Subject: Plate washer and dispenser for our screening cells

Hello,

We are a small firm that builds robotic screening cells to order, about 40 a year, each for a single laboratory. Every cell needs a benchtop machine that washes microplates and dispenses into them. We would like to build our own, so that we can service it.

It must handle 384- and 1536-well plates to ANSI/SLAS (127.76 x 85.48 x 14.35 mm, wells at 4.5 or 2.25 mm): empty the wells to within 1 mm of the floor, wash them without stripping the cells that grow there, and dispense a second liquid. The liquids are saline buffers with detergent. Carry at least half a litre of each.

Our robot sets the plate down from above at the right-hand end, within 1 mm, and lifts off its lid, which you should supply. A filled plate with its lid weighs 0.4 kg. Plate and tips should move past each other at 250 mm/s along the plate, and at 100 mm/s across it and up and down.

The machine stands in a guarded cell with a two-channel stop circuit. With its own hoses it may take up 850 x 750 mm of bench and 650 mm of height, and two people must be able to lift it, so 40 kg at most. It gets 230 V and 260 W. There is free room behind it. Pumps and electronics must be reachable without moving the machine, because the robot's positions are taught to it. A 100 ml waste leak inside must stay away from anything live. We will have it tested to EN 61010-1.

We aim for a factory cost of 15,000 euros each, with no more than 5,000 euros of tooling in all.

Kind regards,
Head of Engineering

**Design reasoning**

## What the cell asks of the machine

Three tools have to reach every well: one that empties, one that washes, one that dispenses. The 1536 grid measures 105.75 x 69.75 mm. The robot needs open air over the right-hand end. The worst mechanical case is a tip that hits something, so the servo boards stop any axis that meets more than 100 N over its weight and inertia. I size guides and drives for that.

## Plate or heads: which one moves

| Choice | Option | At the brief's limits | Result |
|---|---|---|---|
| Motion | Heads move three ways, plate still | All liquid lines follow some 300 mm of travel, and a gantry stands in the robot's way | no |
| | Plate moves along and across, heads lift | A second motor and its leads ride on the 250 mm/s feed | no |
| | Plate moves along (X); heads lift (Z) and shift across (Y) | The plate's carriage carries no cable, only a drain hose | chosen |
| Liquid | A small pump per channel | Sixteen pumps and drives, against the cost aim | no |
| | Two pressurised bottles and fast valves | Two air pumps serve sixteen valves | chosen |
| Valve row | Sixteen at 4.5 mm | The valves are 6 mm across and would overlap | no |
| | Eight at 9 mm | Y shifts of up to 6.75 mm fill the gaps | chosen |
| Service | Base opened from above | Bed and tower come off, and the taught positions are lost | no |
| | Drawer at the rear | Slides out with its lines joined | chosen |

X travels 310 mm, Z 70 and Y 70. Most of Y brings the heads forward for cleaning.

## Into the wells and out again

The bottles hold 750 ml each at 0.35 bar. A 0.2 mm nozzle, 4 mm long, then passes about 0.031 mm² x 8.4 m/s x 0.5 = 0.13 ml/s, so 50 µl takes 0.4 s. The dispense nozzles are straight. The wash nozzles lean 20 degrees: a jet entering the middle of a 3.7 mm well meets the wall 1.85 / tan 20° = 5 mm down, not the cells 11.5 mm down.

Sixteen steel pins, 0.7 mm outside, empty one column of a 384-well plate at once, 1.5 mm from the walls. A 1536 plate takes two passes. With the heads up, the pins pass 13.6 mm above the plate. A trough beside the nest takes priming liquid.

## One drive, used three times

Three different drives would mean three sets of parts at 40 a year. One common motor, housing, hub and bearing pair makes 120 sets, which serves the cost aim. The motor gives 0.13 N m, or 0.40 at peak, straight onto a ball screw.

| Axis | Screw | Speed | Needed | Continuous thrust |
|---|---|---|---|---|
| X | 12 x 5 | 3,000 rpm | 100 N | 2π x 0.13 x 0.9 / 0.005 = 147 N |
| Y | 8 x 2.5 | 2,400 rpm | 100 N | 294 N |
| Z | 8 x 2.5 | 2,400 rpm | 100 N + 25 N weight | 294 N |

With a 2.5 mm lead, the 12 mm screw on X would have to turn at 6,000 rpm, and the stop worked out below would take about 0.6 N m, more than the peak.

X must stop from 250 mm/s in 1.5 mm, because its limit switch opens 2 mm before the buffer. That is 0.25² / 0.003 = 21 m/s². The screw and rotor take about 0.29 N m of it and 2 kg of carriage 0.04, within the 0.40 peak.

A ball screw can run back, so Z has a 0.5 N m spring brake. The lifted 2.5 kg puts only 25 N x 2.5 mm / 2π = 0.01 N m on it.

X runs on two rails and four blocks, Z on two and two, Y on one and one. Y is the hardest case: 100 N on the foremost pin, 143 mm ahead of the block, is 14.3 N m. Over a ball-track arm of about 20 mm that makes 715 N. The pin also stands 58 mm to the left of the rail, and 5.8 N m over the rail's 12 mm adds about 480 N. With the 100 N itself that is 1.3 kN, against a rated 3.72 kN.

## A plate set down blind

Eight tapered pins catch a plate of nominal size up to 1.2 mm off its place. Three of them are fixed stops. A sprung rocker pushes the opposite corner against these with about 5 N. At the handover point a fixed cam holds the rocker 2.7 mm off, so the plate drops under its own weight.

## Wet parts, live parts and the drawer

The pumps with their valves, the supplies, the controller and the servo boards stand on the drawer, which slides out about 266 mm, until the waste jar clears the rear wall. The front half of the controller, the two vent valves and the trough's suction valve are then still under the cover, so two hatches in front of the bed open these from above. The outermost nuts stand 163 mm from the middle, just where deck windows 150 mm wide would end; at 162 mm wide, and set further out, the windows reach 175 mm and the hatch openings 173. The hatches lie on rubber seals and are held by studs pressed flush into the cover, with their holes under the seals. The pumps, valves and jars that carry waste stand in a welded pan behind a 68 mm splash wall. Empty, the pan holds 73 x 298 x 10.5 mm = 228 ml; with its units in place, about 125 ml. Slots between the pan and the boards let what gets past the wall fall to the bench. Mains terminals share one bay under an earthed shroud.

## Making forty a year

With 5,000 euros of tooling in all, moulds are out. Shapes must suit a cutter, a lathe or a press brake: open pockets, round inside corners, simple bends.

| Pieces | Material | Process |
|---|---|---|
| Bed, column, carriages, nest, motor housings | aluminium 6061-T6 | milled, bored |
| Risers | aluminium 6061-T6 | sawn, drilled |
| Posts, filter bowls, heads and lid | aluminium 6061-T6 | turned, drilled |
| Base, X and duct covers; hatches | stainless 304 | laser-cut, bent; laser-cut |
| Drawer, shroud, tower covers; bottle rail | aluminium 5052 | laser-cut, bent; laser-cut |
| Plinth | steel DC01 | laser-cut, bent, powder-coated |
| Wet pan | stainless 316 | laser-cut, bent, welded |
| Valve holders, manifold, aspirator | PPSU | milled |
| Distributor | PPSU | turned, drilled |
| Trough | PP | milled |
| Bottle caps; drawer runners | acetal | turned; sawn |
| Rotor hubs; guide pins | stainless 303; 420 | turned; turned, hardened, ground |
| Boards | FR4 | etched, soldered |

Bought are the rails, screws, bearings, motors, encoders, brake, valves, pumps, supplies, bottles, energy chain and fittings. A small brass tab sits on the Y stage.

## Cables and hoses

Motor and sensor leads rise from the drawer through the deck, those of Y and Z through a bore in the column. The Y stage's leads loop from a plug behind the tower. Air lines climb the chain to two membrane filters and the bottles. The liquid lines are soft polyurethane, so that they pull little on the bottles. The stop circuit opens two relays in series: the axes brake and lose torque, the Z brake sets, the pumps stop and the bottles vent. Encoders stay powered, so positions are kept.

## Building and servicing it

1. Wire the drawer on the bench and slide it into the plinth.
2. Build the X stage on the bed, then set column and shelf support on it and screw them on from below.
3. Set the deck with its posts and cover on the plinth, screw in the feet, and bolt the bed through the risers to the deck.
4. Fit the nest, then the Z and Y stages. Each ball nut has 0.6 mm of room in its seat and is tightened only once its carriage runs on the rails.
5. Leak-test the heads and dowel them on.
6. Fit the shelf with its rail, then bottles and hoses; level the nest, teach, prime, calibrate.

## Check against the brief

| Target | Verdict |
|---|---|
| Every well reached | Met; the worst is the wash jet on the last 1536 column, X at -251 with the switch at -258 |
| Within 1 mm of the floor | Travel allows 0.6 mm; evenness over 16 pins to be tested |
| Cells stay in place | To be tested |
| 250 and 100 mm/s | Torque suffices; speed to be tested |
| 0.4 kg plate and lid | Met, included in the X carriage's 2 kg; the lid, of stainless 304, is supplied |
| Set down within 1 mm | Met: 1.2 - 0.25 / 2 = 1.08 mm for the widest plate, and for the lid, put back on the widest plate body, (83.5 - 83.19) / 2 + 1.2 - 0.125 = 1.23 mm, as a wide plate lies off centre against its stops. A lead-in of 0.6 mm would allow only 0.63; one of 1.2 needs a rim 1.8 mm thick, which ends 0.85 mm above the guide pins |
| Half a litre of each liquid | Met, 750 ml bottles |
| Saline with detergent | From bottle to tip it meets only glass, plastics, rubber and stainless 316; how the PPSU parts stand the detergent is to be tested |
| 100 ml leak | Met for the units in the pan, about 125 ml on a level bench; a leak from the trough's hose in front of the pan to be tested |
| 850 x 750 x 650 mm | About 720 x 640 x 570 over the hoses as routed; loops to be tested |
| 40 kg | 32.6 kg estimated; to be weighed |
| 260 W | (150 W + 55 W) / 0.85 = 241 W; to be measured |
| Two-channel stop | Provided; to be tested |
| Service in place | Met: pumps, supplies and servo boards come out with the drawer, and the hatches open the rest from above. The suction valve's nuts are the hardest to reach, under the shelf, where a socket key has 180 - 29 = 151 mm of height. The hatches' seals are to be tested with a spill |
| EN 61010-1 | To be tested |
| 15,000 euros; 5,000 of tooling | Not costed; the shared drive, bottle pressure and mould-free parts serve it |

Weak spots that stay open: the machine is open and its pins are rigid, so 100 N can still bend a pin or hurt a hand, and it depends on the cell's guard. Before release, Z needs a lower force limit near the plate, set by what one pin carries, and the buyer must confirm that the guard keeps hands out whenever the drives have torque. The heads hang on a single Y block, which is strong enough, but how far it gives is still to be worked out and tested. One is dealt with: in their shallow seats alone, a knock could throw the bottles, which are pressurised glass, to the floor. So a rail on four posts holds both 92 mm up, above the centre of gravity, which lies about 82 mm up in a full bottle. Toward the filters the rail is open by 47 and 66 mm, too narrow for an 86 mm bottle to pass. It stays 45 mm clear of the heads, and about 5 mm clear of the hoses as routed.

design.py (build123d, millimetres) builds the pieces and their assembly, and ends with product, the parts list, where each made piece names the folder of its shop programs. Its other words: bodies: what moves as one, the first standing still; joins: how the copies of a body hold; joints: a tree, each at 0 in the pose drawn; stops: copies that meet at the end of a range; couples: gears, screws, belts and cables; followers: pushed along until they touch; springs: their two ends; cables: drawn only; order: each copy with the way it comes from, and how far; show: about six seconds of the product at work; yearly: how many are made in a year; spec: the ratings, loads, sizes and flows of such a product; drives: what moves each axis; tools: tool points with their payload; unit: two parts of one bought reducer or screw. Part 1 of 6:

FILE: design.py
"""Benchtop microplate washer and dispenser.

X feeds the plate. Z, in the tower, lifts the Y stage, which carries the wash head, the dispense head and the aspirator.
"""
import math
from functools import cache

from build123d import *


# ---------------------------------------------------------------- standard sizes
# Threads: major diameter -> pitch, tap drill. 6.35 is 1/4-28 UNF, 9.73 is G1/8, 10 is M10 x 0.75 and 13.16 is G1/4.
UNF, G18, G14 = 6.35, 9.73, 13.16
THREAD = {2: (0.4, 1.6), 2.5: (0.45, 2.05), 3: (0.5, 2.5), 4: (0.7, 3.3), 5: (0.8, 4.2), 6: (1, 5), 8: (1.25, 6.8),
          UNF: (0.907, 5.5), G18: (0.907, 8.8), 10: (0.75, 9.2), G14: (1.337, 11.8)}
CLEARANCE = {2: 2.2, 2.5: 2.9, 3: 3.4, 4: 4.5, 5: 5.5, 6: 6.6, 8: 9}
COUNTERBORE = {2: 4.2, 2.5: 5, 3: 6, 4: 7.5, 5: 9.5, 6: 11}
CAP, BUTTON, SUNK, GRUB = "ISO4762", "ISO7380", "ISO10642", "ISO4026"
HEAD = {CAP: {2: (3.8, 2, 1.5), 2.5: (4.5, 2.5, 2), 3: (5.5, 3, 2.5), 4: (7, 4, 3), 5: (8.5, 5, 4), 6: (10, 6, 5)},  # across, high, key
        BUTTON: {2.5: (4.7, 1.4, 1.5), 3: (5.7, 1.65, 2), 4: (7.6, 2.2, 2.5), 5: (9.5, 2.75, 3)},
        SUNK: {3: (6.72, 1.86, 2), 6: (13.44, 3.72, 4)},
        GRUB: {3: (3, 0, 1.5), 4: (4, 0, 2)}}
NYLON_TIP = (1.5, 0.75, 0.8)  # of an M3 set screw: across, proud, seated
TIE_STRAP, TIE_HEAD = (2.5, 1), (5, 4.7, 3.6)
FIT = 0.02  # a dowel's reamed hole is this much under size where it is pressed in, and over where it slips in
LEAD_IN, CORNER_GAP = 0.5, 0.6  # a seat's chamfer; the slit where two flanges meet
INSERT_D, INSERT_L = 4, 5  # M3 heat-set insert, and its hole
PLATE_L, PLATE_W, PLATE_H = 127.76, 85.48, 14.35  # ANSI/SLAS 1 and 2
PLATE_RIM, PLATE_HOLLOW = 1.3, 1.5  # a plate is hollow beneath, and stands on its flange, ANSI/SLAS 3
WELL_PITCH, WELL_COLUMNS, WELL_ROWS, WELL_W, WELL_DEPTH = 4.5, 24, 16, 3.7, 11.5  # ANSI/SLAS 4, 384 wells
BEARING_D, BEARING_OD, BEARING_W, INNER_RING_D = 6, 19, 6, 10.2  # 626 and 726
SEAT_D = BEARING_OD + 0.01  # H7
RAIL_W, RAIL_H, RAIL_PITCH, RAIL_SINK = 12, 8, 25, 4.5  # miniature profile rail, size 12
BLOCK_L, BLOCK_STEEL, BLOCK_W, BLOCK_H, BLOCK_GAP, BLOCK_HOLES = 45.4, 32.4, 27, 13, 3, 20  # its long block

# ---------------------------------------------------------------- axes
X_RANGE, Y_RANGE, Z_RANGE = (-260, 50), (-62, 8), (0, 70)
X_LEAD, SMALL_LEAD = 5, 2.5
MOTOR_TORQUE, MOTOR_PEAK, SCREW_EFFICIENCY = 0.13, 0.40, 0.9
BUFFER_D, BUFFER_SHORT, BUFFER_LONG = 8, 3, 8
OVERRUN = 2  # each limit switch opens this far ahead of its buffer; X stops from full speed in 1.5
# Peak torque only speeds up the rotors: the servo boards stop an axis that meets more than 100 N over its weight and inertia.

# ---------------------------------------------------------------- base
BASE_W, BASE_D, BASE_LOW, BASE_TOP, SKIN = 450, 380, 16, 104, 1.5
PLINTH_INSET, PLINTH_LOW, PLINTH_TOP, PLINTH_T = 3, 3, 17, 2
DECK_W, DECK_D, DECK_T = 436, 368, 12
DECK_TOP = BASE_TOP - SKIN
DECK_WINDOW = (162, 106)
# Two hatches in front of the bed open the base from above. Their studs are pressed flush into the cover, under the seals
HATCHES, HATCH_SIZE, HATCH_LAND, HATCH_SEAL_T = [(-94, 103), (94, 103)], (184, 128), 13, 2
HATCH_STUD_L = 12
HATCH_OPENING = (HATCH_SIZE[0] - 2 * HATCH_LAND, HATCH_SIZE[1] - 2 * HATCH_LAND)
POST_D, POST_H = 20, DECK_TOP - DECK_T - PLINTH_TOP
POSTS = [(x, y) for x in (-204, 204) for y in (35, 325)]
PORT_Z, PORT_FACE, PORT_DEPTH, PORT_BLOCK_X, PORT_BLOCK_H = 27, 2, 22, (-62, 82), 20
PORTS = {"tap": (-49, G18), "air": (-1, G18), "drain": (34, G14), "break": (68, G18)}  # along the front wall
PORT_TEE_Y = 13.5  # where the air port branches upward
# The drain elbow's plastic stem passes right through the port block, so that waste wets no metal
DRAIN_TAIL, DRIP_SLOT = (11, 15, 6), (20, 4)  # its push-in end: across, long, tube; the slot in the plinth under that end
PORT_NOTCH, PORT_HOLE_D = (-11, 80, 38), 17  # left, right, top
BULKHEAD_XY, BULKHEAD_DROP, BULKHEAD_REACH = (94, 44), 9, 18  # the supply hose ends here, under the plinth
TOWER_WAY, X_WAY, WAY_HOLE, X_WAY_D = (163, 364), (208, 364), 22, 16  # cable ways through deck, cover and bed
RISER_L, RISER_W, RISER_H, RISER_PITCH = 176, 20, 8, 52
RISERS = [(-90, 225), (118, 225), (-125, 362), (55, 362)]
RISER_HOLES = [(k - 1.5) * RISER_PITCH for k in range(4)]
# Supplies, boards, pumps and jars stand on a drawer, which slides out at the rear with all its lines still joined
DRAWER_W, DRAWER_FRONT, DRAWER_T, DRAWER_PLAY, PANEL_W, PANEL_TOP = 384, 60, 3, 2, 432, 98
DRAWER_TOP, PANEL_Y, HEADROOM = PLINTH_TOP + DRAWER_T, BASE_D + DRAWER_T, DECK_TOP - DECK_T
PANEL_SCREW_X, PANEL_SCREW_ZS, PULL_XZ, PULL_PITCH, PULL_D, PULL_H = 207, (34, 84), (-52, 84), 96, 8, 32
# It runs between acetal strips. Two lipped guides hold its tail down, and stop it when the waste jar stands clear of the rear wall
RUNNER_W, RUNNER_H, RUNNER_PLAY, RUNNER_Y, RUNNER_HOLES = 10, 8, 0.4, (62, 312), (-110, 0, 110)
KEEPER_Y, KEEPER_LIP, KEEPER_PITCH = (340, 374), 5, 22
STOP_XY, STOP_RING = (184, 68), (14, 3)  # ring: across, high
# All that carries waste stands in a pan of 230 ml behind a splash wall. Its ends and the units' studs are welded on, and its floor has no hole.
# What gets past it falls through slots in drawer and plinth
PAN_X, PAN_Y, PAN_LIP, PAN_WALL, PAN_WAYS, PAN_WAY_Z = (-186, -110), (76, 377), 12, 68, (100, 198, 262), 73
PAN_TONGUE, PAN_STUD_Y, PAN_PITCH, PAN_REAR_H, PAN_SCREW_Z = (50, 14), 68, 34, 40, 30  # the tongue, wide and long, lies outside the wet part
WELD_FLANGE, STUD_L, EAR_T = (4.5, 1), 10, 3  # weld stud M3, ISO 13918 PT; a unit's foot that stands on two of them
MOAT, MOAT_SLOT = [(-107, 101 + 77 * k) for k in range(4)], (71, 4)
AIR_SLOTS, AIR_SLOT = [(115 + 9 * k, 32) for k in range(9)], (40, 5)
# Both supplies turn their terminals to one bay behind the mains inlet, and an earthed shroud shuts that bay
SUPPLY_48, SUPPLY_24 = ((106, 297), 159, 117), ((109, 192), 129, 105)  # place, length, pitch of its screws
SUPPLY_STEP, TERMINAL_Z, TERMINAL_PITCH = (17, 8), 19, 9.5  # step: long, high
TERMINAL_YS = {name: 40 - TERMINAL_PITCH * k for k, name in enumerate(("L", "N", "earth", "0 V", "0 V'", "out", "out'"))}
SHROUD_X, SHROUD_Y, SHROUD_H, SHROUD_GAP, SHROUD_WAY_Z = (-21, 66), (159, 376), 45, 1, 32
SHROUD_POSTS = [(-12, 170), (-12, 325), (56, 366)]
SUPPLY_W, SUPPLY_H, SUPPLY_HOLES, SUPPLY_THREAD = 97, 30, 77, 2  # a screw may enter a supply no deeper than its thread
CONTROL_SIZE, CONTROL_HOLES, CONTROL_XY = (140, 90), (130, 80), (-32, 111)
SERVO_SIZE, SERVO_HOLES, SERVO_XY = (70, 80), (60, 70), {axis: (-63, 194 + 72 * k) for k, axis in enumerate("XYZ")}
BOARD_T, BOARD_R, STANDOFF_L = 1.6, 2, 10
BOARD_Z = PLINTH_TOP + STANDOFF_L
CONTROL_PLUGS = {"24 V": (-50, 37), "48 V": (-36, 37), "Z": (-17, 37), "Y": (5, 37), "X": (27, 37), "stop": (48, 37),
                 "host": (63, 24), "heads": (63, 5), "brake": (63, -14), "fan": (63, -26),
                 **{name: (-50 + 12 * k, -38) for k, name in enumerate(
                     ("vacuum", "suction 2", "suction 1", "float", "leak", "vent 1", "vent 2", "pump 1", "pump 2"))}}
CONTROL_SENSORS = [(-61, y) for y in (-20, -4, 12)]
PLUG_H = 3
SERVO_PLUGS = {"bus": (0, -33), "motor": (-14, 33), "encoder": (11, 34), "switches": (29, 14), "hall": (29, -8)}
AIR_PUMPS, VENT_VALVES = [(74, 122), (146, 122)], [(76, 76), (148, 76)]  # rear bottle, front bottle
SUCTION_VALVES = [(-148, 93), (-128, 320)]  # trough, aspirator
JAR_XY, TRAP_XY, VACUUM_XY, WASTE_PUMP_XY, LEAK_XY = (-148, 151), (-135, 235), (-163, 320), (-169, 234), (-126, 198)
PUMP_L, VACUUM_L = 54, 78
PUMP_FEET, VALVE_FEET, WET_VALVE_FEET, WASTE_FEET, JAR_FEET, TRAP_FEET, VACUUM_FEET = 46, 30, 30, 64, 80, 44, 88  # pitch of each unit's two screws
INLET_XZ, FAN_XZ, FAN_SIZE, FAN_T, FAN_HOLES = (6, 50), (106, 58), 60, 25, 50
SOCKETS_X, SOCKETS_Z = {"stop": -81, "host": -41}, 62
PANEL_HOLE, PANEL_THREAD, PANEL_NUT_H = 16.2, 15, 8  # sockets and the bulkhead elbow have M16 x 1.5
COUPLINGS_X, COUPLINGS_Z = {"waste": -180, "exhaust": -157, "aspirator": -134}, 78.5
COUPLING_HOLE, COUPLING_NUT_H, COUPLING_OUT = 12.2, 6, 14  # couplings have M12 x 1.5
DRAWER_EARTHS, PLINTH_EARTH, COVER_EARTH = [(42, 360), (181, 96)], (209, 285), (209, 56)  # the last is x and z in the rear wall

# ---------------------------------------------------------------- drive, the same on all axes
# Its z runs along the screw, from the bearing block's outer face toward the encoder.
MOTOR_W, MOTOR_L, MOTOR_CORNER, MOTOR_FLOOR, TIE_PITCH = 46, 28, 2, 2, 38
STATOR_D, STATOR_BORE, STATOR_Z, STATOR_L, WINDING_D, WINDING_H = 40, 25.5, 7, 12, 37, 3.6
ROTOR_D, ROTOR_BORE, ROTOR_Z, ROTOR_L = 24.7, 17, 5, 16
BEARING_SINK, CAP_SPIGOT, CAP_T, CAP_BORE, SHOULDER_D = 2, 1.5, 7, 13.5, 15.5
SHIM_T, SHIM_BORE = 0.3, 13  # the shim is picked at assembly, so that the housing just clamps the outer rings
BEARING_BLOCK_T = 16
SHOULDER_Z = -BEARING_SINK - 2 * BEARING_W
HUB_END = ROTOR_Z + ROTOR_L
JOURNAL_END, TAIL_D, TAIL_FLAT, KEY_Z, KEY_L, KEY_W, KEY_SEAT = 29, 5, 2, 11, 8, 2, 1.2
CAP_END = MOTOR_L + CAP_T
ENCODER_D, ENCODER_H, ENCODER_HOLES = 24, 10, 30
BRAKE_D, BRAKE_L, BRAKE_FLANGE, BRAKE_PCD, BRAKE_ANGLES = 46, 28, 3, 40, (15, 135, 255)
LEAD_NOTCH = (7, 8)  # wide, deep
# Ball nuts: screw, body, body length, flange, flange thickness, flats, holes across and along the flats, their screws
X_NUT, SMALL_NUT = (12, 22, 28, 40, 10, 28, (20, 24), (4, 16)), (8, 14, 12, 27, 4, 18, (10.5, 18.2), (3, 8))
NUT_ROOM = 0.6  # a nut finds its screw's line in its seat, and is screwed tight once the carriage runs on its rails

# ---------------------------------------------------------------- X stage; from the screw's line on the bed's top face
X_Y, BED_TOP, BED_T, BED_X, BED_Y = 305, 132, 20, (-256, 226), (-127, 90)
RAIL_SEAT_H, RAIL_SEAT_Y, RAIL_SEAT_X, RAIL_LIP = 5, (17, 41), (-218, 193), 2
X_RAIL_Y, X_RAIL_L, X_RAIL_MID, X_SCREW_H = 29, 405, -14.5, 23
BED_STEP_X, BED_STEP_Y, BED_STEP = -198, -43, 13  # the shelf support stands in this step
BED_POCKETS, BED_POCKET_DEPTH = [(-190, -92), (-82, 16), (26, 130)], 11
BED_RELIEF = (60, 7)  # the X motor hangs on its bearing block alone, and its thermostat's lead passes under it: wide, deep
X_MOTOR_FACE, X_IDLER_FACE, X_IDLER_T, X_BLOCK_W = 210, -219, 12, 64
COVER_TOP, COVER_X, COVER_Y, COVER_SKIRT = 180, (-231, 261), (270, 349), 24
DUCT_X, DUCT_Y, DUCT_LOW, DUCT_POST = (-231, 144), (344, 396.5), 122, 45
DUCT_POSTS = [(-148, 378), (60, 378)]
END_HOUSING_X, END_HOUSING_Y, END_HOUSING_WALL = (182, 261), (349.5, 402), 4
ENCODER_COVER_T, THERMOSTAT = 13, (9, 20, 3.5)  # across, long, from its axis to its flat
SADDLE_X, SADDLE_L, SADDLE_W, SADDLE_T, SPINE_W, SPINE_H = 90, 92, 86, 5, 29, 22
SADDLE_Z = BED_TOP + RAIL_SEAT_H + BLOCK_H
X_NUT_FACE, X_BOSS = 31, 10  # from the saddle's middle; below the saddle
TONGUE_X, TONGUE_Y, TONGUE_T = (-28, 13), (-129, -45), 8
X_SWITCH, X_SWITCH_Y, MAGNET_X = (16, 8, 5), 245, 110
HALL_REACH = 4  # a Hall switch trips while the magnet's middle is still this far from its own
X_SWITCH_X = (MAGNET_X + X_RANGE[0] + OVERRUN - HALL_REACH, -92, 46, MAGNET_X + X_RANGE[1] - OVERRUN + HALL_REACH)  # limit, wash zone, prime zone, limit

# ---------------------------------------------------------------- nest; from the middle of the plate's underside
NEST_XYZ = (174, 211, 180)
NEST_L, NEST_W, NEST_T, NEST_WINDOW, SUPPORT_H = 140, 98, 7, (100, 60), 1
NEST_BASE_L, NEST_BASE_W = 130.4, 88
NEST_BASE_Z, NEST_BASE_WALL = (-42, -10), 12
LEDGE_X, LEDGE_Y = -112, (-27, NEST_BASE_W / 2)
LEDGE_SLOT = (4.04, 4.5)  # wide, deep: the base slides in from the front on the saddle's two dowels, as far as this slot's end
# Levelling: three set screws push the nest up, and a cap screw beside each draws it down
LEVEL_PUSH, LEVEL_PULL, LEVEL_SINK = [(-58, -19), (-58, 19), (58, -7)], [(-58, -26), (-58, 26), (58, 0)], 3.5
SUPPORT_IN = 0.7  # from the plate's edge, so that its rim stands on each support
SUPPORTS = [(-50, SUPPORT_IN - PLATE_W / 2), (-50, PLATE_W / 2 - SUPPORT_IN), (PLATE_L / 2 - SUPPORT_IN, 8)]
GUIDE_D, GUIDE_H, GUIDE_TAPER, GUIDE_SHANK, GUIDE_SHANK_D, GUIDE_PLAY = 4, 11, 6, 6, 3, 0.8
GUIDE_X, GUIDE_Y = (PLATE_L + GUIDE_D) / 2, (PLATE_W + GUIDE_D) / 2
# The first three are the fixed stops, and the plate lies with its datum corner, A1, against them; the others only guide it in.
GUIDES = [(GUIDE_X, -36), (57, -GUIDE_Y), (-57, -GUIDE_Y), (GUIDE_X + GUIDE_PLAY, 36), (-GUIDE_X - GUIDE_PLAY, -36),
          (-GUIDE_X - GUIDE_PLAY, 36), (-57, GUIDE_Y + GUIDE_PLAY), (57, GUIDE_Y + GUIDE_PLAY)]
# A sprung rocker pushes the opposite corner to the stops with 5 N. At the loading place a cam on the X cover holds it 2.7 off,
# so that the plate drops onto its supports by its own weight. With no plate its arm rests on a guide pin
LOAD_X, PUSHER_XY, PUSHER_RANGE, PUSHER_PLAY, PUSHER_NOSE = 46, (-40, 50), (-7, 0), 0.1, 5
PUSHER_ARM, PUSHER_TAIL, PUSHER_LUG = (-1.6, 3), (22, 2.5, 3.5), (3, 7)  # from the pivot: the arm's edges; the tail's middle and radius; its lug's face and depth
PIVOT_D, PIVOT_L, PIVOT_HEAD, PIVOT_THREAD, NEST_EAR = 4, 3, (7, 2), 5, (12, 56)
SPRING_D, SPRING_WIRE, SPRING_COILS, SPRING_FREE, SPRING_L, SPRING_SEAT = 4, 0.5, 13, 19.5, 14, (4.3, 1)  # 1 N a mm
RELEASE_X, RELEASE_RAMP, RELEASE_REAR, RELEASE_T, RELEASE_PITCH = (186, 214), (14, 5), 284, 3, 8
RELEASE_Y = NEST_XYZ[1] + PUSHER_XY[1] + PUSHER_TAIL[2] + Vector(PUSHER_TAIL[:2]).rotate(Axis.Z, PUSHER_RANGE[0]).Y
PLATE_STEP, PLATE_CORNER = 2, 3.2
LID_L, LID_W, LID_H, LID_T, LID_CHAMFER = 129.4, 87.1, 6.5, 3, 2  # its rim ends above the guide pins
LID_POCKET, LID_LEAD_IN = (125.8, 83.5), 1.2
TROUGH_L, TROUGH_W, TROUGH_H, BASIN_X, BASIN_Y, BASIN_DEPTH = 41, 84, 26, (13, 38), (8, 81), 17.5
SUMP, SUMP_DEPTH = (18, 11), 21  # the basin's floor lies level with the drain's bore
DRAIN_XZ, TROUGH_KNOB, TROUGH_SCREW = (22, 12), (6.5, 39), (35.5, 4)

# ---------------------------------------------------------------- tower
TOWER_X, TOWER_SEAM, TOWER_RIDGE, TOWER_LOW, TOWER_KNEE, TOWER_TOP = (107, 197), 149, 151, 205, 288, 426
TOWER_NOTCH = [(7, 317), (7, 294), (14, 294), (14, 250), (25, 250), (25, TOWER_LOW)]  # from the left wall; height
Z_X, Z_Y, Z_CARRIAGE_Z, Z_MOTOR_FACE = 133, 328, 222, 334
COLUMN_X, COLUMN_T, COLUMN_W, COLUMN_H, COLUMN_FOOT, COLUMN_CHIN, COLUMN_WEB = 145, 36, 129, 186, 21, 54, 8
COLUMN_POCKET_W, COLUMN_POCKET_Z, COLUMN_BOSS_W, COLUMN_BORE = 108, (73, 166), 56, 18
COVER_PLAY, COLUMN_PAD_X, COLUMN_PAD_Z = 1, 6, (80, 176)  # the covers stand off the column, and the gusset cover is screwed to a pad
TOWER_Y = tuple(Z_Y + side * (COLUMN_W / 2 + COVER_PLAY + SKIN) for side in (-1, 1))
Z_RAIL_Y, Z_RAIL_Z, SHORT_RAIL_L = 40, 257, 120
Z_CARRIAGE_X, Z_CARRIAGE_W, Z_CARRIAGE_H, Z_BOSS, Z_RECESS = (-34, -1), 116, 46, (10, 17), 8
Z_FACE_SCREWS_XZ = [(-26.5, z) for z in (-6, 6)]
HEAD_PLATE_X, HEAD_PLATE_W = (-24.5, 41), 52
FOOT_BLOCK_X, FOOT_BLOCK_W, FOOT_BLOCK_T = (-13, 12), 44, 10
PLATE_SENSOR, LEAK_SENSOR = (14, 6, 2.2), (24, 12, 6)
LEAK_EAR_W, LEAK_EAR_Y, LEAK_STUD_Y = 12, -15, -11  # the leak sensor's ear stands on one weld stud; from the sensor's middle
# Each Y and Z switch is screwed into a slot beside the rail, and stays 0.8 under the rail block
LIMIT_SWITCH, SWITCH_SLOT, SWITCH_SIDE = (16, 8, 4.7), (26, 10.2, 2.5), 10.5
SWITCH_SCREW_X, SWITCH_LEAD_X, SWITCH_SPOT_X = -4, 0.5, 4.5  # from its middle; the last is where it senses
TRIP = BLOCK_STEEL / 2 - OVERRUN  # the Y and Z switches sense the edge of a rail block
ARCH_HOLES = [(277.5, 343), (293.5, 343), (285.5, 357)]  # y and z in the left wall: valve cable, vacuum hose, purge line
Y_LOOP_HOLE, HOSE_HOLE, GROMMET_HOLE = (127, 366), (164, 343), 10  # x and z in the rear wall
STAGE_SOCKET_HOLE, STAGE_NUT_H, STAGE_FLANGE, STAGE_PLUG_L = 20.2, 10, 4, 52  # M23 connector with a rear thread M20 x 1.5
PURGE_FILTER_XYZ, PURGE_FILTER = (162, 340, 226), (14, 32)  # on the web of the column's pocket; across, long

# ---------------------------------------------------------------- Y stage; from the screw's axis at the body's front face
Y_XYZ = (68, 241, 221)
Y_INSIDE, Y_WALL, Y_FLANGE, Y_END_T, Y_COVER_T = 127, 8, 6, 9, 1
Y_CARRIAGE_Y, Y_CARRIAGE_L, Y_CARRIAGE_X, Y_CARRIAGE_H = 88, 46, (-25, 10), 30
CLIP_POST_XZ, CLIP_POST_L, CLIP_D, CLIP_W, CLIP_T, CLIP_REACH = (-29, 18), 25, 8, 10, 1.2, 12  # holds the Y stage's leads

# ---------------------------------------------------------------- heads; from the back plate's front face, on its lower right corner
HEADS_XYZ = (35, 265, 186)
SIDE_T, BACK_W, BACK_T, BACK_H, BRIDGE_W, BRIDGE_T, BRIDGE_FRONT = 8, 80, 8, 69, 35, 8, -62
SIDE_OUTLINE = [(-43, -28), (-6, -28), (-6, 0), (10, 0), (10, 18), (87, 18), (87, 52), (10, 52), (10, 77), (-43, 77)]
TIPS_Y = -45
WASH_X, MANIFOLD_X, DISPENSE_X, ASPIRATOR_X = -67, -47, -20, -6.75
VALVES, VALVE_PITCH, VALVE_D, VALVE_L, NOZZLE_D, NOZZLE_L, WASH_LEAN = 8, 9, 6, 24, 1.3, 11, 20
NOZZLE_TIP = 4
VALVE_YS = [(k - (VALVES - 1) / 2) * VALVE_PITCH for k in range(VALVES)]
HOLDER_Z, HOLDER_W, HOLDER_Y, HOLDER_H, HOLDER_FLOOR, HOLDER_RISER, HOLDER_LEDGE = -26, 12, (-39, 41), 22, 3, (36, 45, 52), (13, 7)
HEAD_SCREW_Z, HEAD_DOWEL_ZS = 13, (4, 22)
VALVE_BOARD_SIZE, VALVE_BOARD_X, VALVE_BOARD_HOLES = (16, 72), -12.5, [(3, -27), (3, 27)]
VALVE_BOARD_PLUGS, VALVE_TAB = [(-4, 17), (-4, 30.5)], (1, 3.5)  # tab: each side of the valve's middle, and how far it reaches out
MANIFOLD_W, MANIFOLD_OUTLINE = 11, [(-82, -20), (-76, -26), (-62, -26), (-56, 0), (0, 0), (0, 27), (-82, 27)]
MANIFOLD_GALLERY_Z, MANIFOLD_RISER_Y, MANIFOLD_INLETS = 16, -69, (-11, 1)
MANIFOLD_SLOT = (-35, 50, 5.5, 1.5)  # in its top: middle, long, wide, deep
ELBOW_AXIS, ELBOW_REACH, ELBOW_GRIP = 5, 13, 9  # the liquid elbows hold their tubes by barb and nut
MANIFOLD_OUTLETS = [-62 + 3.5 * k for k in range(VALVES)]
STUB_D, STUB_BORE, STUB_L, STUB_SEAT = 1.2, 0.8, 7, 3.4  # the branch tubes are pushed onto these
PINS, PIN_PITCH, PIN_D, PIN_BORE, PIN_FREE, PIN_SEAT = WELL_ROWS, WELL_PITCH, 0.7, 0.4, 20, 5  # a pin to the middle of each well; 1536 wells take two passes
PIN_YS = [(k - (PINS - 1) / 2) * PIN_PITCH for k in range(PINS)]
ASPIRATOR_Z, ASPIRATOR_W, ASPIRATOR_L, ASPIRATOR_H, CHAMBER = -28, 13, 79, 18, (3.2, 71)
# The comb's tenon slides from the front into a groove of the side plate, as far as its end, and two screws clamp it there
TENON_Y, TENON_Z, TENON_DEPTH, TENON_PLAY, TENON_SCREW_YS = (2, 36), (5, 17), 4.5, 0.06, (9, 27)
# The lid is screwed down hard on the body, so a narrow gasket in a rebate is squeezed by 20%, with 230 N in all
GASKET_T, GASKET_W, GASKET_SQUEEZED, GASKET_PLAY = 1, 1.25, 0.8, 0.05
ASPIRATOR_LID_T, VACUUM_PORT_Y, VACUUM_BOSS = 10, 17, (11, 4)  # boss: across, high
ASPIRATOR_SCREWS = [(x, y) for x in (-4.5, 4.5) for y in (-34, 0, 34)]
DISTRIBUTOR_XY, DISTRIBUTOR_NECK, DISTRIBUTOR_FLANGE, DISTRIBUTOR_D = (-16, -57), 14, (19, 4), 36
DISTRIBUTOR_Z = (-10, -17, -18.5, -25.5)
BRANCH_MEET, BRANCH_MOUTH, BRANCH_ANGLES = -8, 14.25, [22.5 + 45 * k for k in range(VALVES)]
BRANCH_THREAD, BRANCH_SEAT = 7, 8  # each ferrule seals in the cone of its port
JUNCTION_X, JUNCTION_W, JUNCTION_D, JUNCTION_Z, JUNCTION_H, JUNCTION_R = -67, 22, 50, 36, 54, 12
JUNCTION_WALL, JUNCTION_ROOM_Y, JUNCTION_ROOM_Z, TERMINALS = 3, (-42, -12), (3, 40), (18, 10, 12)
JUNCTION_SCREWS_YZ, JUNCTION_OUTLETS, LEAD_BUSH_D = [(-46, 38), (-6, 17)], [(-3, -31), (3, -23)], 7
HEAD_FLANGE, HEAD_SOCKET_L, HEAD_RING, HEAD_PLUG_L = (13, 3), 12, (10, 11), 26  # M8: the socket sits on the roof, and the plug's ring stands free above it
SERVICE_SOCKET, SERVICE_Z, HEAD_SOCKET_Y, VACUUM_WAY, HOSE_BUSH_D = (16, 20), 19, -30, (-11, 42), 12

# ---------------------------------------------------------------- shelf
SHELF_X, SHELF_Y, SHELF_Z, SHELF_T, SHELF_RIM, SHELF_DIP, SEAT_DIP = (-257, -90), (60, 305), 200, 11, 3, 2, 4
SUPPORT_X, SUPPORT_Y, SUPPORT_NOSE = (-245, -200), (180, 260), (20, 52)  # nose: deep, high
SUPPORT_SEAM = (31, 1.2, 0.5)  # across the nose: height, wide, deep
SHELF_WAY_XY, SHELF_WAY, HANDLE_XY, HANDLE = (-227, 189), (38, 11), (-138, 288), (70, 20)
# A rail holds both bottles above their centre of gravity. Toward the filters it is open, by less than a bottle's width
BOTTLE_RAIL = [(-184, 84), (-98, 84), (-98, 165), (-122, 210), (-122, 276), (-207, 276), (-207, 225), (-196, 225), (-196, 170), (-180, 140)]
BOTTLE_RAIL_T, RAIL_POST_L, RAIL_POSTS = 4, 90, [(-105, 91), (-178, 91), (-200, 269), (-129, 269)]
BOTTLES, BOTTLE_D, BOTTLE_WALL, BOTTLE_SHOULDER, BOTTLE_NECK_Z, BOTTLE_H, FILL = [(-148, 135), (-173, 225)], 86, 3, 139, 174, 204, 76
# Neck finish SPI 33-430, 6 threads to the inch: the glass measures 31.5 to 32.1 over its thread and 29.1 to 29.7 at the root.
NECK_SIZE, NECK_MAJOR, NECK_D, NECK_CREST, NECK_PITCH, NECK_BORE, NECK_TURNS = 33, 32, 29.5, 1, 4.233, 25, 2
CAP_MAJOR, CAP_MINOR, CAP_ROOT, FLANK = 32.3, 30, 1.2, 30  # the cap's groove is this wide at the root; both threads have the same flanks
CAP_D, CAP_H, CAP_ROOM, CAP_FLUTES, CAP_PORT_R, SEAL_T, SEAL_SQUEEZED = 44, 32, 19, 20, 8.5, 2, 1.5
CAP_RELIEF, CAP_CHAMFER = 1.5 * NECK_PITCH, 1.3  # both ends of the cap's thread are chamfered to below its root
CAP_TURNS = (-8, -67)
DIP_BORE, DIP_L, BARB_GRIP, BARB_L = 3.18, 188, 0.4, 9  # a barb is this much wider than its tube's bore
FRIT_D, FRIT_L = 7, 13  # the strainer on each dip tube
STACK_XY, STACK_TURN, DISC_XY = (-229, 145), 27, (-208, 88)
BOWL_D, BOWL_H, BOWL_FOOT, FILTER_ROOM, FILTER_PCD, MEMBRANE_D, MEMBRANE_T = 68, 31, (44, 6), 42, 57, 47, 0.2
SCREEN_D, SCREEN_T, SCREEN_HOLE, SCREEN_PITCH, SCREEN_RINGS, RING_CORD, RING_ROOM = 47.6, 1, 2.5, 3.8, 5, 2, 1.6
MEMBRANE_SEAT = (SCREEN_D + 0.2, 2 * SCREEN_T + MEMBRANE_T + RING_ROOM)
SPOT_D, SPOT_DEPTH = 10.5, 0.6  # the flat on which a side port's gasket seals
LOWER_HEAD, UPPER_HEAD, NECK, STACK_LID, WING_R = (66, 18), (68, 26), (38, 22), (55, 11), 20  # across, high
HEAD_ROOM, HEAD_PORT_Z, BOWL_ROOM, BOWL_PORT_Z = 8, 6.5, 14, 20
INLET_ANGLE, OUTLET_ANGLE, PURGE_ANGLE, COCK_ANGLE, REAR_COCK_ANGLE = 45, 130, 10, 270, 110
CHAIN_BLOCK_X, CHAIN_BLOCK_Y, CHAIN_BLOCK_H, CHAIN_AIR_X = (-182, -144), (72, 122), 20, -164
CHAIN_W, CHAIN_H, CHAIN_LINKS = 36, 20, 20
CHAIN_PATH = [(-97, -22, 10), (-135, -22, 10), (-175, -22, 10.3), (-225, -21, 17), (-265, -6, 41), (-296, 22, 83),
              (-305, 52, 122), (-290, 78, 152), (-253, 94, 175), (-210, 97, 187), (-184, 97, 188)]
# Push-in fittings: thread, its length, flats, body, height of the tube's axis (0: straight), reach, tube
FITTINGS = {"Trough elbow": (G14, 7, 16, 18, 24.5, 27, 10), "Drain elbow": (G14, PORT_DEPTH, 16, 16, 29, 27, 8),
            "Air elbow": (G18, 6, 13, 14, 23, 24, 6), "Tap elbow": (G18, 6, 13, 12, 14, 19, 4),
            "Break elbow": (G18, 6, 13, 12.8, 14.5, 21, 6), "Shelf elbow": (G18, 6, 13, 14, 14.5, 23, 8),
            "Elbow M5x4": (5, 4, 8, 9, 10, 16, 4), "Elbow M5x6": (5, 4, 8, 11, 11, 19, 6),
            "Fitting M5x4": (5, 4, 8, 8, 0, 13, 4), "Shelf fitting": (G18, 6, 13, 12, 0, 18, 6)}
HEX_H, TALL_HEX_H, TALL_HEX = 4, 7.5, ("Drain elbow", "Air elbow", "Tap elbow", "Break elbow")  # these hexagons stand clear of the cover
# Tube adapters, which seal on the port's face: thread, its length, across, high, and the tube
TUBE_D, AIR_D, BRANCH_D, VACUUM_D = 4.76, 4, 1.59, 6
DIP_NUT, AIR_NUT = ((UNF, 12, 8, 15, d) for d in (TUBE_D, AIR_D))
PURGE_NUT, VACUUM_NUT = (UNF, 8, 8, 15, AIR_D), (UNF, 8, 8, 8, VACUUM_D)
TWIN_NUT, PORT_PLUG = (UNF, 8, 11, 10, 0), (UNF, 8, 8, 2, 0)
# The twin nut is a plain Y with two barbs. The purge air's check valve stands in the line, on a short tail, at the end of the dark sleeve.
TWIN_BARB_X, TWIN_LEAN, AIR_BORE, TAIL_L, CHECK_VALVE = 2.9, 10, 2.5, 18, (6.5, 12)  # valve: across, long
BRANCH_NUT = (3, 6, 4.5, 7, BRANCH_D)
TEE_H, TEE_PITCH = 18, 9
COLLAR_L, COLLARED = 3, ("Trough elbow", "Drain elbow", "Air elbow", "Tap elbow")
BANJO, BANJO_HEAD = "Shelf elbow", (12, 3)  # this elbow turns on a screw with a round head: across, high
UNION_EYE, UNION_EYE_XZ = (9, 4.2, 20), (17, 33)  # on the union's side: across, hole, long
UNION_L, UNION_PITCH, UNION_COLLAR_D = 48, 14, {6: 13.6, 8: 13.6, 10: 16}

# ---------------------------------------------------------------- places
UP, DOWN, LEFT, RIGHT, FRONT, REAR = (0, 0, 1), (0, 0, -1), (-1, 0, 0), (1, 0, 0), (0, -1, 0), (0, 1, 0)
LOW, HIGH = (Align.CENTER, Align.CENTER, Align.MIN), (Align.CENTER, Align.CENTER, Align.MAX)
CUT = Mode.SUBTRACT


def facing(point, way, x=None):
    """A place whose z points along way."""
    return Plane(point, x_dir=x, z_dir=way).location


def seats(at, way, points):
    return [at * facing(p, way) for p in points]


def grid(a, b):
    return [(u * a / 2, v * b / 2) for u in (-1, 1) for v in (-1, 1)]


def polar(r, angle):
    return r * math.cos(math.radians(angle)), r * math.sin(math.radians(angle))


def about(size, middle=0):
    return middle - size / 2, middle + size / 2


def pair(pitch):
    return [(-pitch / 2, 0), (pitch / 2, 0)]


def radial(r, angle, z, x=UP):
    """A place on a round wall, with its z pointing out."""
    return facing((*polar(r, angle), z), (*polar(1, angle), 0), x)


def rail_holes(length):
    count = int((length - 10) // RAIL_PITCH) + 1
    return [(k - (count - 1) / 2) * RAIL_PITCH for k in range(count)]


HERE = Location()
COVER_AT, PLINTH_AT, DECK_AT = Pos(0, 0, BASE_LOW), Pos(0, 0, PLINTH_TOP), Pos(0, BASE_D / 2, DECK_TOP - DECK_T)
PORT_BLOCK_AT = Pos(0, PORT_FACE, PLINTH_TOP)
TEE_AT = PORT_BLOCK_AT * Pos(PORTS["air"][0], PORT_TEE_Y, PORT_BLOCK_H)
PAN_AT = Pos(0, 0, DRAWER_TOP)
PAN_MID = sum(PAN_X) / 2
PAN_END_AT = [PAN_AT * Pos(PAN_MID, y, SKIN) for y in (PAN_Y[0], PAN_Y[1] - SKIN)]
PAN_STUD_AT = [Pos(x, PAN_STUD_Y, PLINTH_TOP) for x in about(PAN_PITCH, PAN_MID)]
PAN_STANDOFF_AT = seats(PAN_AT, FRONT, [(x, PANEL_Y, PAN_SCREW_Z) for x in about(PAN_PITCH, PAN_MID)])
RUNNER_AT, KEEPER_AT = ([Pos(0, sum(y) / 2, PLINTH_TOP) * Rot(Z=turn) * Pos(DRAWER_W / 2 + RUNNER_PLAY, 0, 0) for turn in (0, 180)] for y in (RUNNER_Y, KEEPER_Y))
STOP_AT = [Pos(x, STOP_XY[1], PLINTH_TOP) for x in about(2 * STOP_XY[0])]
PAN_WAY_AT = [facing((PAN_X[1], y, PAN_WAY_Z), RIGHT) for y in PAN_WAYS]
CONTROL_AT, SERVO_AT = Pos(*CONTROL_XY, BOARD_Z), {axis: Pos(*xy, BOARD_Z) * Rot(Z=-90) for axis, xy in SERVO_XY.items()}
SUPPLY_AT = [Pos(*size[0], DRAWER_TOP) for size in (SUPPLY_48, SUPPLY_24)]
SHROUD_AT, SHROUD_POST_AT = Pos(0, 0, DRAWER_TOP), [Pos(*xy, DRAWER_TOP) for xy in SHROUD_POSTS]
SHROUD_WAY_AT = seats(SHROUD_AT, LEFT, [(SHROUD_X[0], size[0][1] + TERMINAL_YS["out"], SHROUD_WAY_Z) for size in (SUPPLY_48, SUPPLY_24)])
AIR_PUMP_AT, VENT_AT = ([Pos(*xy, DRAWER_TOP) for xy in units] for units in (AIR_PUMPS, VENT_VALVES))
SUCTION_AT = [PAN_AT * Pos(*xy, SKIN) * Rot(Z=turn) for xy, turn in zip(SUCTION_VALVES, (180, 90))]
JAR_AT, TRAP_AT, VACUUM_AT, WASTE_PUMP_AT = (PAN_AT * Pos(*xy, SKIN) * Rot(Z=90) for xy in (JAR_XY, TRAP_XY, VACUUM_XY, WASTE_PUMP_XY))
LEAK_AT = PAN_AT * Pos(*LEAK_XY, SKIN)
WELD_STUD_AT = [at * Pos(x, y, 0) for units, feet in ((SUCTION_AT, WET_VALVE_FEET), ([JAR_AT], JAR_FEET), ([TRAP_AT], TRAP_FEET), ([VACUUM_AT], VACUUM_FEET),
                                                      ([WASTE_PUMP_AT], WASTE_FEET)) for at in units for x, y in pair(feet)] + [LEAK_AT * Pos(0, LEAK_STUD_Y, 0)]
STUD_WASHER_AT = [at * Pos(0, 0, EAR_T) for at in WELD_STUD_AT] + [at * Pos(0, 0, DRAWER_T + SKIN) for at in PAN_STUD_AT]
VENT_STUD_AT = [at * Pos(x, y, -DRAWER_T) for at in VENT_AT for x, y in pair(VALVE_FEET)]
HATCH_AT = [Pos(*xy, BASE_TOP) for xy in HATCHES]
HATCH_STUDS_XY = [(u * (HATCH_SIZE[0] - HATCH_LAND) / 2, v * (HATCH_SIZE[1] - HATCH_LAND) / 2) for u in (-1, 0, 1) for v in (-1, 0, 1) if u or v]
HATCH_STUD_AT = [at * Pos(x, y, 0) for at in HATCH_AT for x, y in HATCH_STUDS_XY]
SERVICE_WASHER_AT = [at * Pos(0, 0, DRAWER_T + EAR_T) for at in VENT_STUD_AT] + [at * Pos(0, 0, HATCH_SEAL_T + SKIN) for at in HATCH_STUD_AT]
INLET_AT = facing((INLET_XZ[0], PANEL_Y, INLET_XZ[1]), REAR, UP)
FAN_AT = facing((FAN_XZ[0], BASE_D, FAN_XZ[1]), FRONT, RIGHT)
PULL_AT = facing((PULL_XZ[0], PANEL_Y, PULL_XZ[1]), REAR, RIGHT)
SOCKET_AT = {name: facing((x, PANEL_Y, SOCKETS_Z), REAR) for name, x in SOCKETS_X.items()}
COUPLING_AT = {name: facing((x, PANEL_Y, COUPLINGS_Z), REAR, UP) for name, x in COUPLINGS_X.items()}
EARTH_AT = [Pos(*PLINTH_EARTH, PLINTH_TOP - PLINTH_T) * Rot(Z=90), facing((COVER_EARTH[0], BASE_D, COVER_EARTH[1]), FRONT, UP),
            *[Pos(*xy, PLINTH_TOP) * Rot(Z=turn) for xy, turn in zip(DRAWER_EARTHS, (200, 90))]]

BED_AT = Pos(0, X_Y, BED_TOP)
X_MOTOR_BLOCK_AT, X_IDLER_AT = BED_AT * Pos(X_MOTOR_FACE, 0, 0), BED_AT * Pos(X_IDLER_FACE, 0, 0)
X_RAIL_AT = [BED_AT * Pos(X_RAIL_MID, y, RAIL_SEAT_H) for y in (-X_RAIL_Y, X_RAIL_Y)]
X_BLOCK_AT = [BED_AT * Pos(SADDLE_X + x, y, RAIL_SEAT_H) for y in (-X_RAIL_Y, X_RAIL_Y) for x in (-SADDLE_L / 4, SADDLE_L / 4)]
SADDLE_AT = Pos(SADDLE_X, X_Y, SADDLE_Z)
X_COVER_AT, DUCT_AT = Pos(0, COVER_Y[0], COVER_TOP), Pos(0, DUCT_Y[1], COVER_TOP - SKIN)
END_HOUSING_AT = Pos(END_HOUSING_X[0], END_HOUSING_Y[0], BED_TOP)
NEST_AT = Pos(*NEST_XYZ)
PUSHER_AT, RELEASE_AT = NEST_AT * Pos(*PUSHER_XY, -SUPPORT_H), Pos(RELEASE_X[0], RELEASE_Y, COVER_TOP)
SPRING_AT = PUSHER_AT * facing((PUSHER_TAIL[0], PUSHER_LUG[0] + SPRING_SEAT[1] - SPRING_L, -NEST_T / 2), REAR)
TROUGH_AT = SADDLE_AT * Pos(TONGUE_X[0], TONGUE_Y[0], TONGUE_T)
X_SWITCH_AT = [Pos(x, X_SWITCH_Y, BED_TOP) for x in X_SWITCH_X]

COLUMN_AT = Pos(COLUMN_X, Z_Y, BED_TOP)
HEAD_PLATE_AT, Z_CARRIAGE_AT, FOOT_BLOCK_AT = (Pos(Z_X, Z_Y, z) for z in (Z_MOTOR_FACE, Z_CARRIAGE_Z, BED_TOP + COLUMN_CHIN))
Z_RAIL_AT = [facing((COLUMN_X, Z_Y + y, Z_RAIL_Z), LEFT, UP) for y in (-Z_RAIL_Y, Z_RAIL_Y)]
Z_BLOCK_AT = [facing((COLUMN_X, Z_Y + y, Z_CARRIAGE_Z), LEFT, UP) for y in (-Z_RAIL_Y, Z_RAIL_Y)]
SWITCH_SEAT = Pos(TRIP - SWITCH_SPOT_X, 0, -SWITCH_SLOT[2])  # from the block's middle at the end of its travel
Z_SWITCH_AT = [facing((COLUMN_X, Z_Y + Z_RAIL_Y + SWITCH_SIDE, Z_CARRIAGE_Z + z), LEFT, way) * SWITCH_SEAT for z, way in zip(Z_RANGE, (DOWN, UP))]
STAGE_COVER_AT, GUSSET_AT = Pos(TOWER_X[0], TOWER_Y[0], TOWER_LOW), Pos(TOWER_X[1], TOWER_Y[0], TOWER_LOW)
GROMMET_AT = [facing((TOWER_X[0], y, z), LEFT) for y, z in ARCH_HOLES]
HOSE_GROMMET_AT = facing((HOSE_HOLE[0], TOWER_Y[1], HOSE_HOLE[1]), REAR)
STAGE_SOCKET_AT = facing((Y_LOOP_HOLE[0], TOWER_Y[1], Y_LOOP_HOLE[1]), REAR, UP)
STAGE_PLUG_AT = STAGE_SOCKET_AT * Pos(0, 0, STAGE_FLANGE)
PURGE_FILTER_AT = facing(PURGE_FILTER_XYZ, FRONT, LEFT)

Y_AT = Pos(*Y_XYZ)
Y_CARRIAGE_AT = Y_AT * Pos(0, Y_CARRIAGE_Y, 0)
Y_RAIL_AT = Y_AT * facing((MOTOR_W / 2, SHORT_RAIL_L / 2 + 1, 0), LEFT, REAR)
Y_BLOCK_AT = Y_AT * facing((MOTOR_W / 2, Y_CARRIAGE_Y, 0), LEFT, REAR)
Y_SWITCH_AT = [Y_AT * facing((MOTOR_W / 2, Y_CARRIAGE_Y + y, -SWITCH_SIDE), LEFT, way) * SWITCH_SEAT for y, way in zip(Y_RANGE, (FRONT, REAR))]
Y_LEAD_AT = [facing((Y_XYZ[0] + MOTOR_W / 2 - 2, (at * Pos(SWITCH_LEAD_X, 0, 0)).position.Y, Y_XYZ[2] - MOTOR_W / 2), DOWN) for at in Y_SWITCH_AT]
CLIP_POST_AT = Z_CARRIAGE_AT * facing((CLIP_POST_XZ[0], Z_CARRIAGE_W / 2, CLIP_POST_XZ[1]), REAR, RIGHT)
CLIP_AT = CLIP_POST_AT * Pos(0, 0, CLIP_POST_L)
Y_COVER_AT, TAB_AT = Y_AT * Pos(0, 0, MOTOR_W / 2), Y_AT * Pos(MOTOR_W / 2 + Y_WALL / 2, 0, -MOTOR_W / 2)

DRIVE_AT = {"X": BED_AT * facing((X_MOTOR_FACE, 0, X_SCREW_H), RIGHT, REAR),
            "Y": Y_AT * facing((0, Y_INSIDE + BEARING_BLOCK_T, 0), REAR, RIGHT),
            "Z": HEAD_PLATE_AT * facing((0, 0, 0), UP, REAR)}
THREAD_L = {"X": X_MOTOR_FACE + SHOULDER_Z - X_IDLER_FACE + 3, "Y": Y_INSIDE + BEARING_BLOCK_T + SHOULDER_Z,
            "Z": Z_MOTOR_FACE + SHOULDER_Z - BED_TOP - COLUMN_CHIN - 8}
TAIL_END = {"X": CAP_END + 8, "Y": CAP_END + 8, "Z": CAP_END + BRAKE_L + 8}
NUT_AT = {"X": SADDLE_AT * facing((X_NUT_FACE, 0, BED_TOP + X_SCREW_H - SADDLE_Z), RIGHT, REAR),
          "Y": Y_CARRIAGE_AT * facing((0, Y_CARRIAGE_L / 2, 0), REAR, RIGHT),
          "Z": Z_CARRIAGE_AT * facing((0, 0, Z_CARRIAGE_H / 2 - Z_RECESS), UP, RIGHT)}
ENCODER_AT = {axis: at * Pos(0, 0, CAP_END + BRAKE_L * (axis == "Z")) for axis, at in DRIVE_AT.items()}
PAIR_AT = [at * Pos(0, 0, SHOULDER_Z + k * BEARING_W) for at in DRIVE_AT.values() for k in (0, 1)]

IDLER_AT = [at * Pos(0, 0, SHOULDER_Z - THREAD_L[axis] - BEARING_W) for axis, at in DRIVE_AT.items()]
CAP_AT = {axis: at * Pos(0, 0, MOTOR_L) for axis, at in DRIVE_AT.items()}
BRAKE_AT = DRIVE_AT["Z"] * Pos(0, 0, CAP_END)
SHORT_BUFFER_AT = [X_IDLER_AT * facing((0, 0, X_SCREW_H + 14), LEFT), Y_AT * facing((-16, 0, 0), FRONT),
                   FOOT_BLOCK_AT * facing((5, 14.5, FOOT_BLOCK_T), DOWN), HEAD_PLATE_AT * facing((-17, 0, -BEARING_BLOCK_T), UP)]
LONG_BUFFER_AT = [X_MOTOR_BLOCK_AT * facing((-BEARING_BLOCK_T, 25, SADDLE_Z - BED_TOP + 3), RIGHT), Y_AT * facing((-16, Y_INSIDE, 0), REAR)]

HEADS_AT = Pos(*HEADS_XYZ)
HOLDER_AT = [HEADS_AT * Pos(x, TIPS_Y, HOLDER_Z) for x in (WASH_X, DISPENSE_X)]
WASH_VALVE_AT, DISPENSE_VALVE_AT = ([at * Pos(0, y, HOLDER_FLOOR) for y in VALVE_YS] for at in HOLDER_AT)
VALVE_BOARD_AT = [at * Pos(VALVE_BOARD_X, 0, HOLDER_H) for at in HOLDER_AT]
MANIFOLD_AT, BRIDGE_AT = HEADS_AT * Pos(MANIFOLD_X, 0, 0), HEADS_AT * Pos(0, 0, BACK_H)
ASPIRATOR_AT = HEADS_AT * Pos(ASPIRATOR_X, TIPS_Y, ASPIRATOR_Z)
GASKET_AT = ASPIRATOR_AT * Pos(0, 0, ASPIRATOR_H - (GASKET_T + GASKET_SQUEEZED) / 2)
ASPIRATOR_LID_AT = ASPIRATOR_AT * Pos(0, 0, ASPIRATOR_H)
DISTRIBUTOR_AT = BRIDGE_AT * Pos(*DISTRIBUTOR_XY, BRIDGE_T)
BRANCHES = [facing((*polar(BRANCH_MOUTH, a), BRANCH_MEET - BRANCH_MOUTH), (*polar(1, a), -1)) for a in BRANCH_ANGLES]
JUNCTION_AT = HEADS_AT * Pos(JUNCTION_X, 0, JUNCTION_Z)
HEAD_SOCKET_AT = JUNCTION_AT * Pos(0, HEAD_SOCKET_Y, JUNCTION_H)
HEAD_PLUG_AT = HEAD_SOCKET_AT * Pos(0, 0, HEAD_FLANGE[1] + LEAD_IN)
MANIFOLD_PORTS = [facing((0, MANIFOLD_OUTLINE[0][0], z), FRONT, (-1, 0, 1)) for z in MANIFOLD_INLETS]
PURGE_PORT, PLUG_PORT = Pos(0, MANIFOLD_RISER_Y, MANIFOLD_OUTLINE[-1][1]), facing((0, MANIFOLD_OUTLINE[0][0], MANIFOLD_GALLERY_Z), FRONT)
STUB_AT = [MANIFOLD_AT * facing((STUB_SEAT - MANIFOLD_W / 2, y, MANIFOLD_GALLERY_Z), LEFT) for y in MANIFOLD_OUTLETS]
PLATE_SENSOR_AT = HEADS_AT * facing((SIDE_T / 2, -25, SIDE_OUTLINE[0][1]), DOWN, REAR)

SHELF_AT, SUPPORT_AT = Pos(SHELF_X[0], SHELF_Y[0], SHELF_Z), Pos(SUPPORT_X[0], SUPPORT_Y[0], BED_TOP - BED_STEP)
CHAIN_BLOCK_AT = Pos(CHAIN_BLOCK_X[0], CHAIN_BLOCK_Y[0], SHELF_Z - CHAIN_BLOCK_H)
CHAIN_AT = Pos(*CHAIN_PATH[0])
RAIL_POST_AT = [Pos(*xy, SHELF_Z + SHELF_T - SHELF_DIP) for xy in RAIL_POSTS]
BOTTLE_RAIL_AT = Pos(0, 0, SHELF_Z + SHELF_T - SHELF_DIP + RAIL_POST_L)
BOTTLE_AT = [Pos(*xy, SHELF_Z + SHELF_T - SEAT_DIP) * Rot(Z=turn) for xy, turn in zip(BOTTLES, CAP_TURNS)]
BOTTLE_CAP_AT = [at * Pos(0, 0, BOTTLE_H + SEAL_SQUEEZED - CAP_ROOM) for at in BOTTLE_AT]
CAP_PORTS = [Pos(*polar(CAP_PORT_R, a), CAP_H) for a in (30, 150, 270)]
DIP_NUT_AT, AIR_NUT_AT = ([BOTTLE_CAP_AT[cap] * CAP_PORTS[k] for cap, k in ports] for ports in (((0, 0), (1, 0), (1, 1)), ((0, 1), (0, 2), (1, 2))))
DIP_AT = [at * Pos(0, 0, CAP_ROOM - CAP_H) for at in DIP_NUT_AT]
LOWER_BOWL_AT = Pos(*STACK_XY, SHELF_Z + SHELF_T - SHELF_DIP) * Rot(Z=STACK_TURN)
LOWER_HEAD_AT = LOWER_BOWL_AT * Pos(0, 0, BOWL_H)
NECK_AT = LOWER_HEAD_AT * Pos(0, 0, LOWER_HEAD[1])
UPPER_BOWL_AT = NECK_AT * Pos(0, 0, NECK[1])
UPPER_HEAD_AT = UPPER_BOWL_AT * Pos(0, 0, BOWL_H)
STACK_LID_AT = UPPER_HEAD_AT * Pos(0, 0, UPPER_HEAD[1])
WING_AT = [STACK_LID_AT * Pos(*polar(WING_R, a), STACK_LID[1]) for a in (0, 120, 240)]
COCK_AT = [at * radial(size[0] / 2 - SPOT_DEPTH, COCK_ANGLE, HEAD_PORT_Z) for at, size in ((LOWER_HEAD_AT, LOWER_HEAD), (UPPER_HEAD_AT, UPPER_HEAD))]
COCK_AT.append(UPPER_HEAD_AT * radial(UPPER_HEAD[0] / 2 - SPOT_DEPTH, REAR_COCK_ANGLE, HEAD_PORT_Z) * Rot(Z=140))  # behind the stack
FILTER_AT, UNION_AT = facing((103, -16, 9), (1, -0.28, 0), UP), facing((164, -33, 9), (1, -0.28, 0), UP)
UNION_PORTS = {6: facing((0, 0, COLLAR_L), DOWN), 8: facing((UNION_PITCH, 0, COLLAR_L), DOWN), 10: Pos(6, 0, UNION_L - COLLAR_L)}


def port(name, toward):
    return facing((PORTS[name][0], PORT_FACE, PORT_Z), FRONT, toward)


def inner_port(name, toward):
    return facing((PORTS[name][0], PORT_FACE + PORT_DEPTH, PORT_Z), REAR, toward)


FITTING_AT = {
    "Trough elbow": [TROUGH_AT * facing((DRAIN_XZ[0], 0, DRAIN_XZ[1]), FRONT, RIGHT)],
    "Drain elbow": [port("drain", RIGHT)], "Air elbow": [port("air", (-1, 0, -0.3))], "Tap elbow": [port("tap", (-1, 0, -0.45))],
    "Break elbow": [port("break", (1, 0, -0.7))],
    "Shelf elbow": [facing((CHAIN_AIR_X, CHAIN_BLOCK_Y[0], SHELF_Z - CHAIN_BLOCK_H / 2), FRONT, (-1, 0, -0.2))],
    "Elbow M5x4": [LOWER_HEAD_AT * radial(LOWER_HEAD[0] / 2 - SPOT_DEPTH, OUTLET_ANGLE, HEAD_PORT_Z), inner_port("tap", UP)],
    "Elbow M5x6": [*[at * radial(BOWL_D / 2 - SPOT_DEPTH, INLET_ANGLE, BOWL_PORT_Z, DOWN) * Rot(Z=turn) for at, turn in ((LOWER_BOWL_AT, 0), (UPPER_BOWL_AT, 20))],
                   inner_port("air", UP)],
    "Fitting M5x4": [STACK_LID_AT * Pos(0, 0, STACK_LID[1]), UPPER_HEAD_AT * radial(UPPER_HEAD[0] / 2 - SPOT_DEPTH, PURGE_ANGLE, HEAD_PORT_Z)],
    "Shelf fitting": [facing((CHAIN_AIR_X, CHAIN_BLOCK_Y[1], SHELF_Z - CHAIN_BLOCK_H / 2), REAR)]}
PURGE_NUT_AT = MANIFOLD_AT * PURGE_PORT
VACUUM_NUT_AT = ASPIRATOR_LID_AT * Pos(0, VACUUM_PORT_Y, ASPIRATOR_LID_T + VACUUM_BOSS[1])
TWIN_NUT_AT = DISTRIBUTOR_AT * Pos(0, 0, DISTRIBUTOR_FLANGE[1])
TWIN_BARBS = [Pos(side * TWIN_BARB_X, 0, TWIN_NUT[3] - LEAD_IN) * Rot(Y=side * TWIN_LEAN) for side in (1, -1)]  # liquid, air
TAIL_AT = TWIN_NUT_AT * TWIN_BARBS[1] * Pos(0, 0, 1)
CHECK_VALVE_AT = TAIL_AT * Pos(0, 0, TAIL_L + 1)
TUBE_POST_AT = DISTRIBUTOR_AT * facing((0, 0, DISTRIBUTOR_Z[-1]), DOWN)
SERVICE_AT = JUNCTION_AT * Pos(0, -JUNCTION_D, SERVICE_Z)
TERMINALS_AT = JUNCTION_AT * facing((JUNCTION_WALL - JUNCTION_W / 2, sum(JUNCTION_ROOM_Y) / 2 + 2, 22), RIGHT, REAR)
SERVICE_SCREW_AT = SERVICE_AT * facing((0.05 - SERVICE_SOCKET[0] / 2 - 5, 4, 4), LEFT)
THERMOSTAT_AT = BED_AT * Pos(X_MOTOR_FACE + MOTOR_L - 6, -MOTOR_W / 2 - THERMOSTAT[2], THERMOSTAT[1])
SCREEN_AT = [at * Pos(0, 0, BOWL_H - MEMBRANE_SEAT[1] + z) for at in (LOWER_BOWL_AT, UPPER_BOWL_AT) for z in (0, SCREEN_T + MEMBRANE_T)]
MEMBRANE_AT = [at * Pos(0, 0, SCREEN_T) for at in SCREEN_AT[::2]]
# Each earth wire lies under a nut of its own; the cover's stud has two.
EARTH_TAG_AT = [*[at * Pos(0, 0, t) for at, t in zip(EARTH_AT, (PLINTH_T, SKIN, DRAWER_T, DRAWER_T))], EARTH_AT[1] * Pos(0, 0, SKIN + 4.5) * Rot(Z=180)]
PLUG_AT, CORD_PLUG_L = {name: at * Pos(0, 0, 4) for name, at in SOCKET_AT.items()}, 36
# Ties inside the tower's grommets take a pull on the lines.
TIE_X = TOWER_X[0] + 6
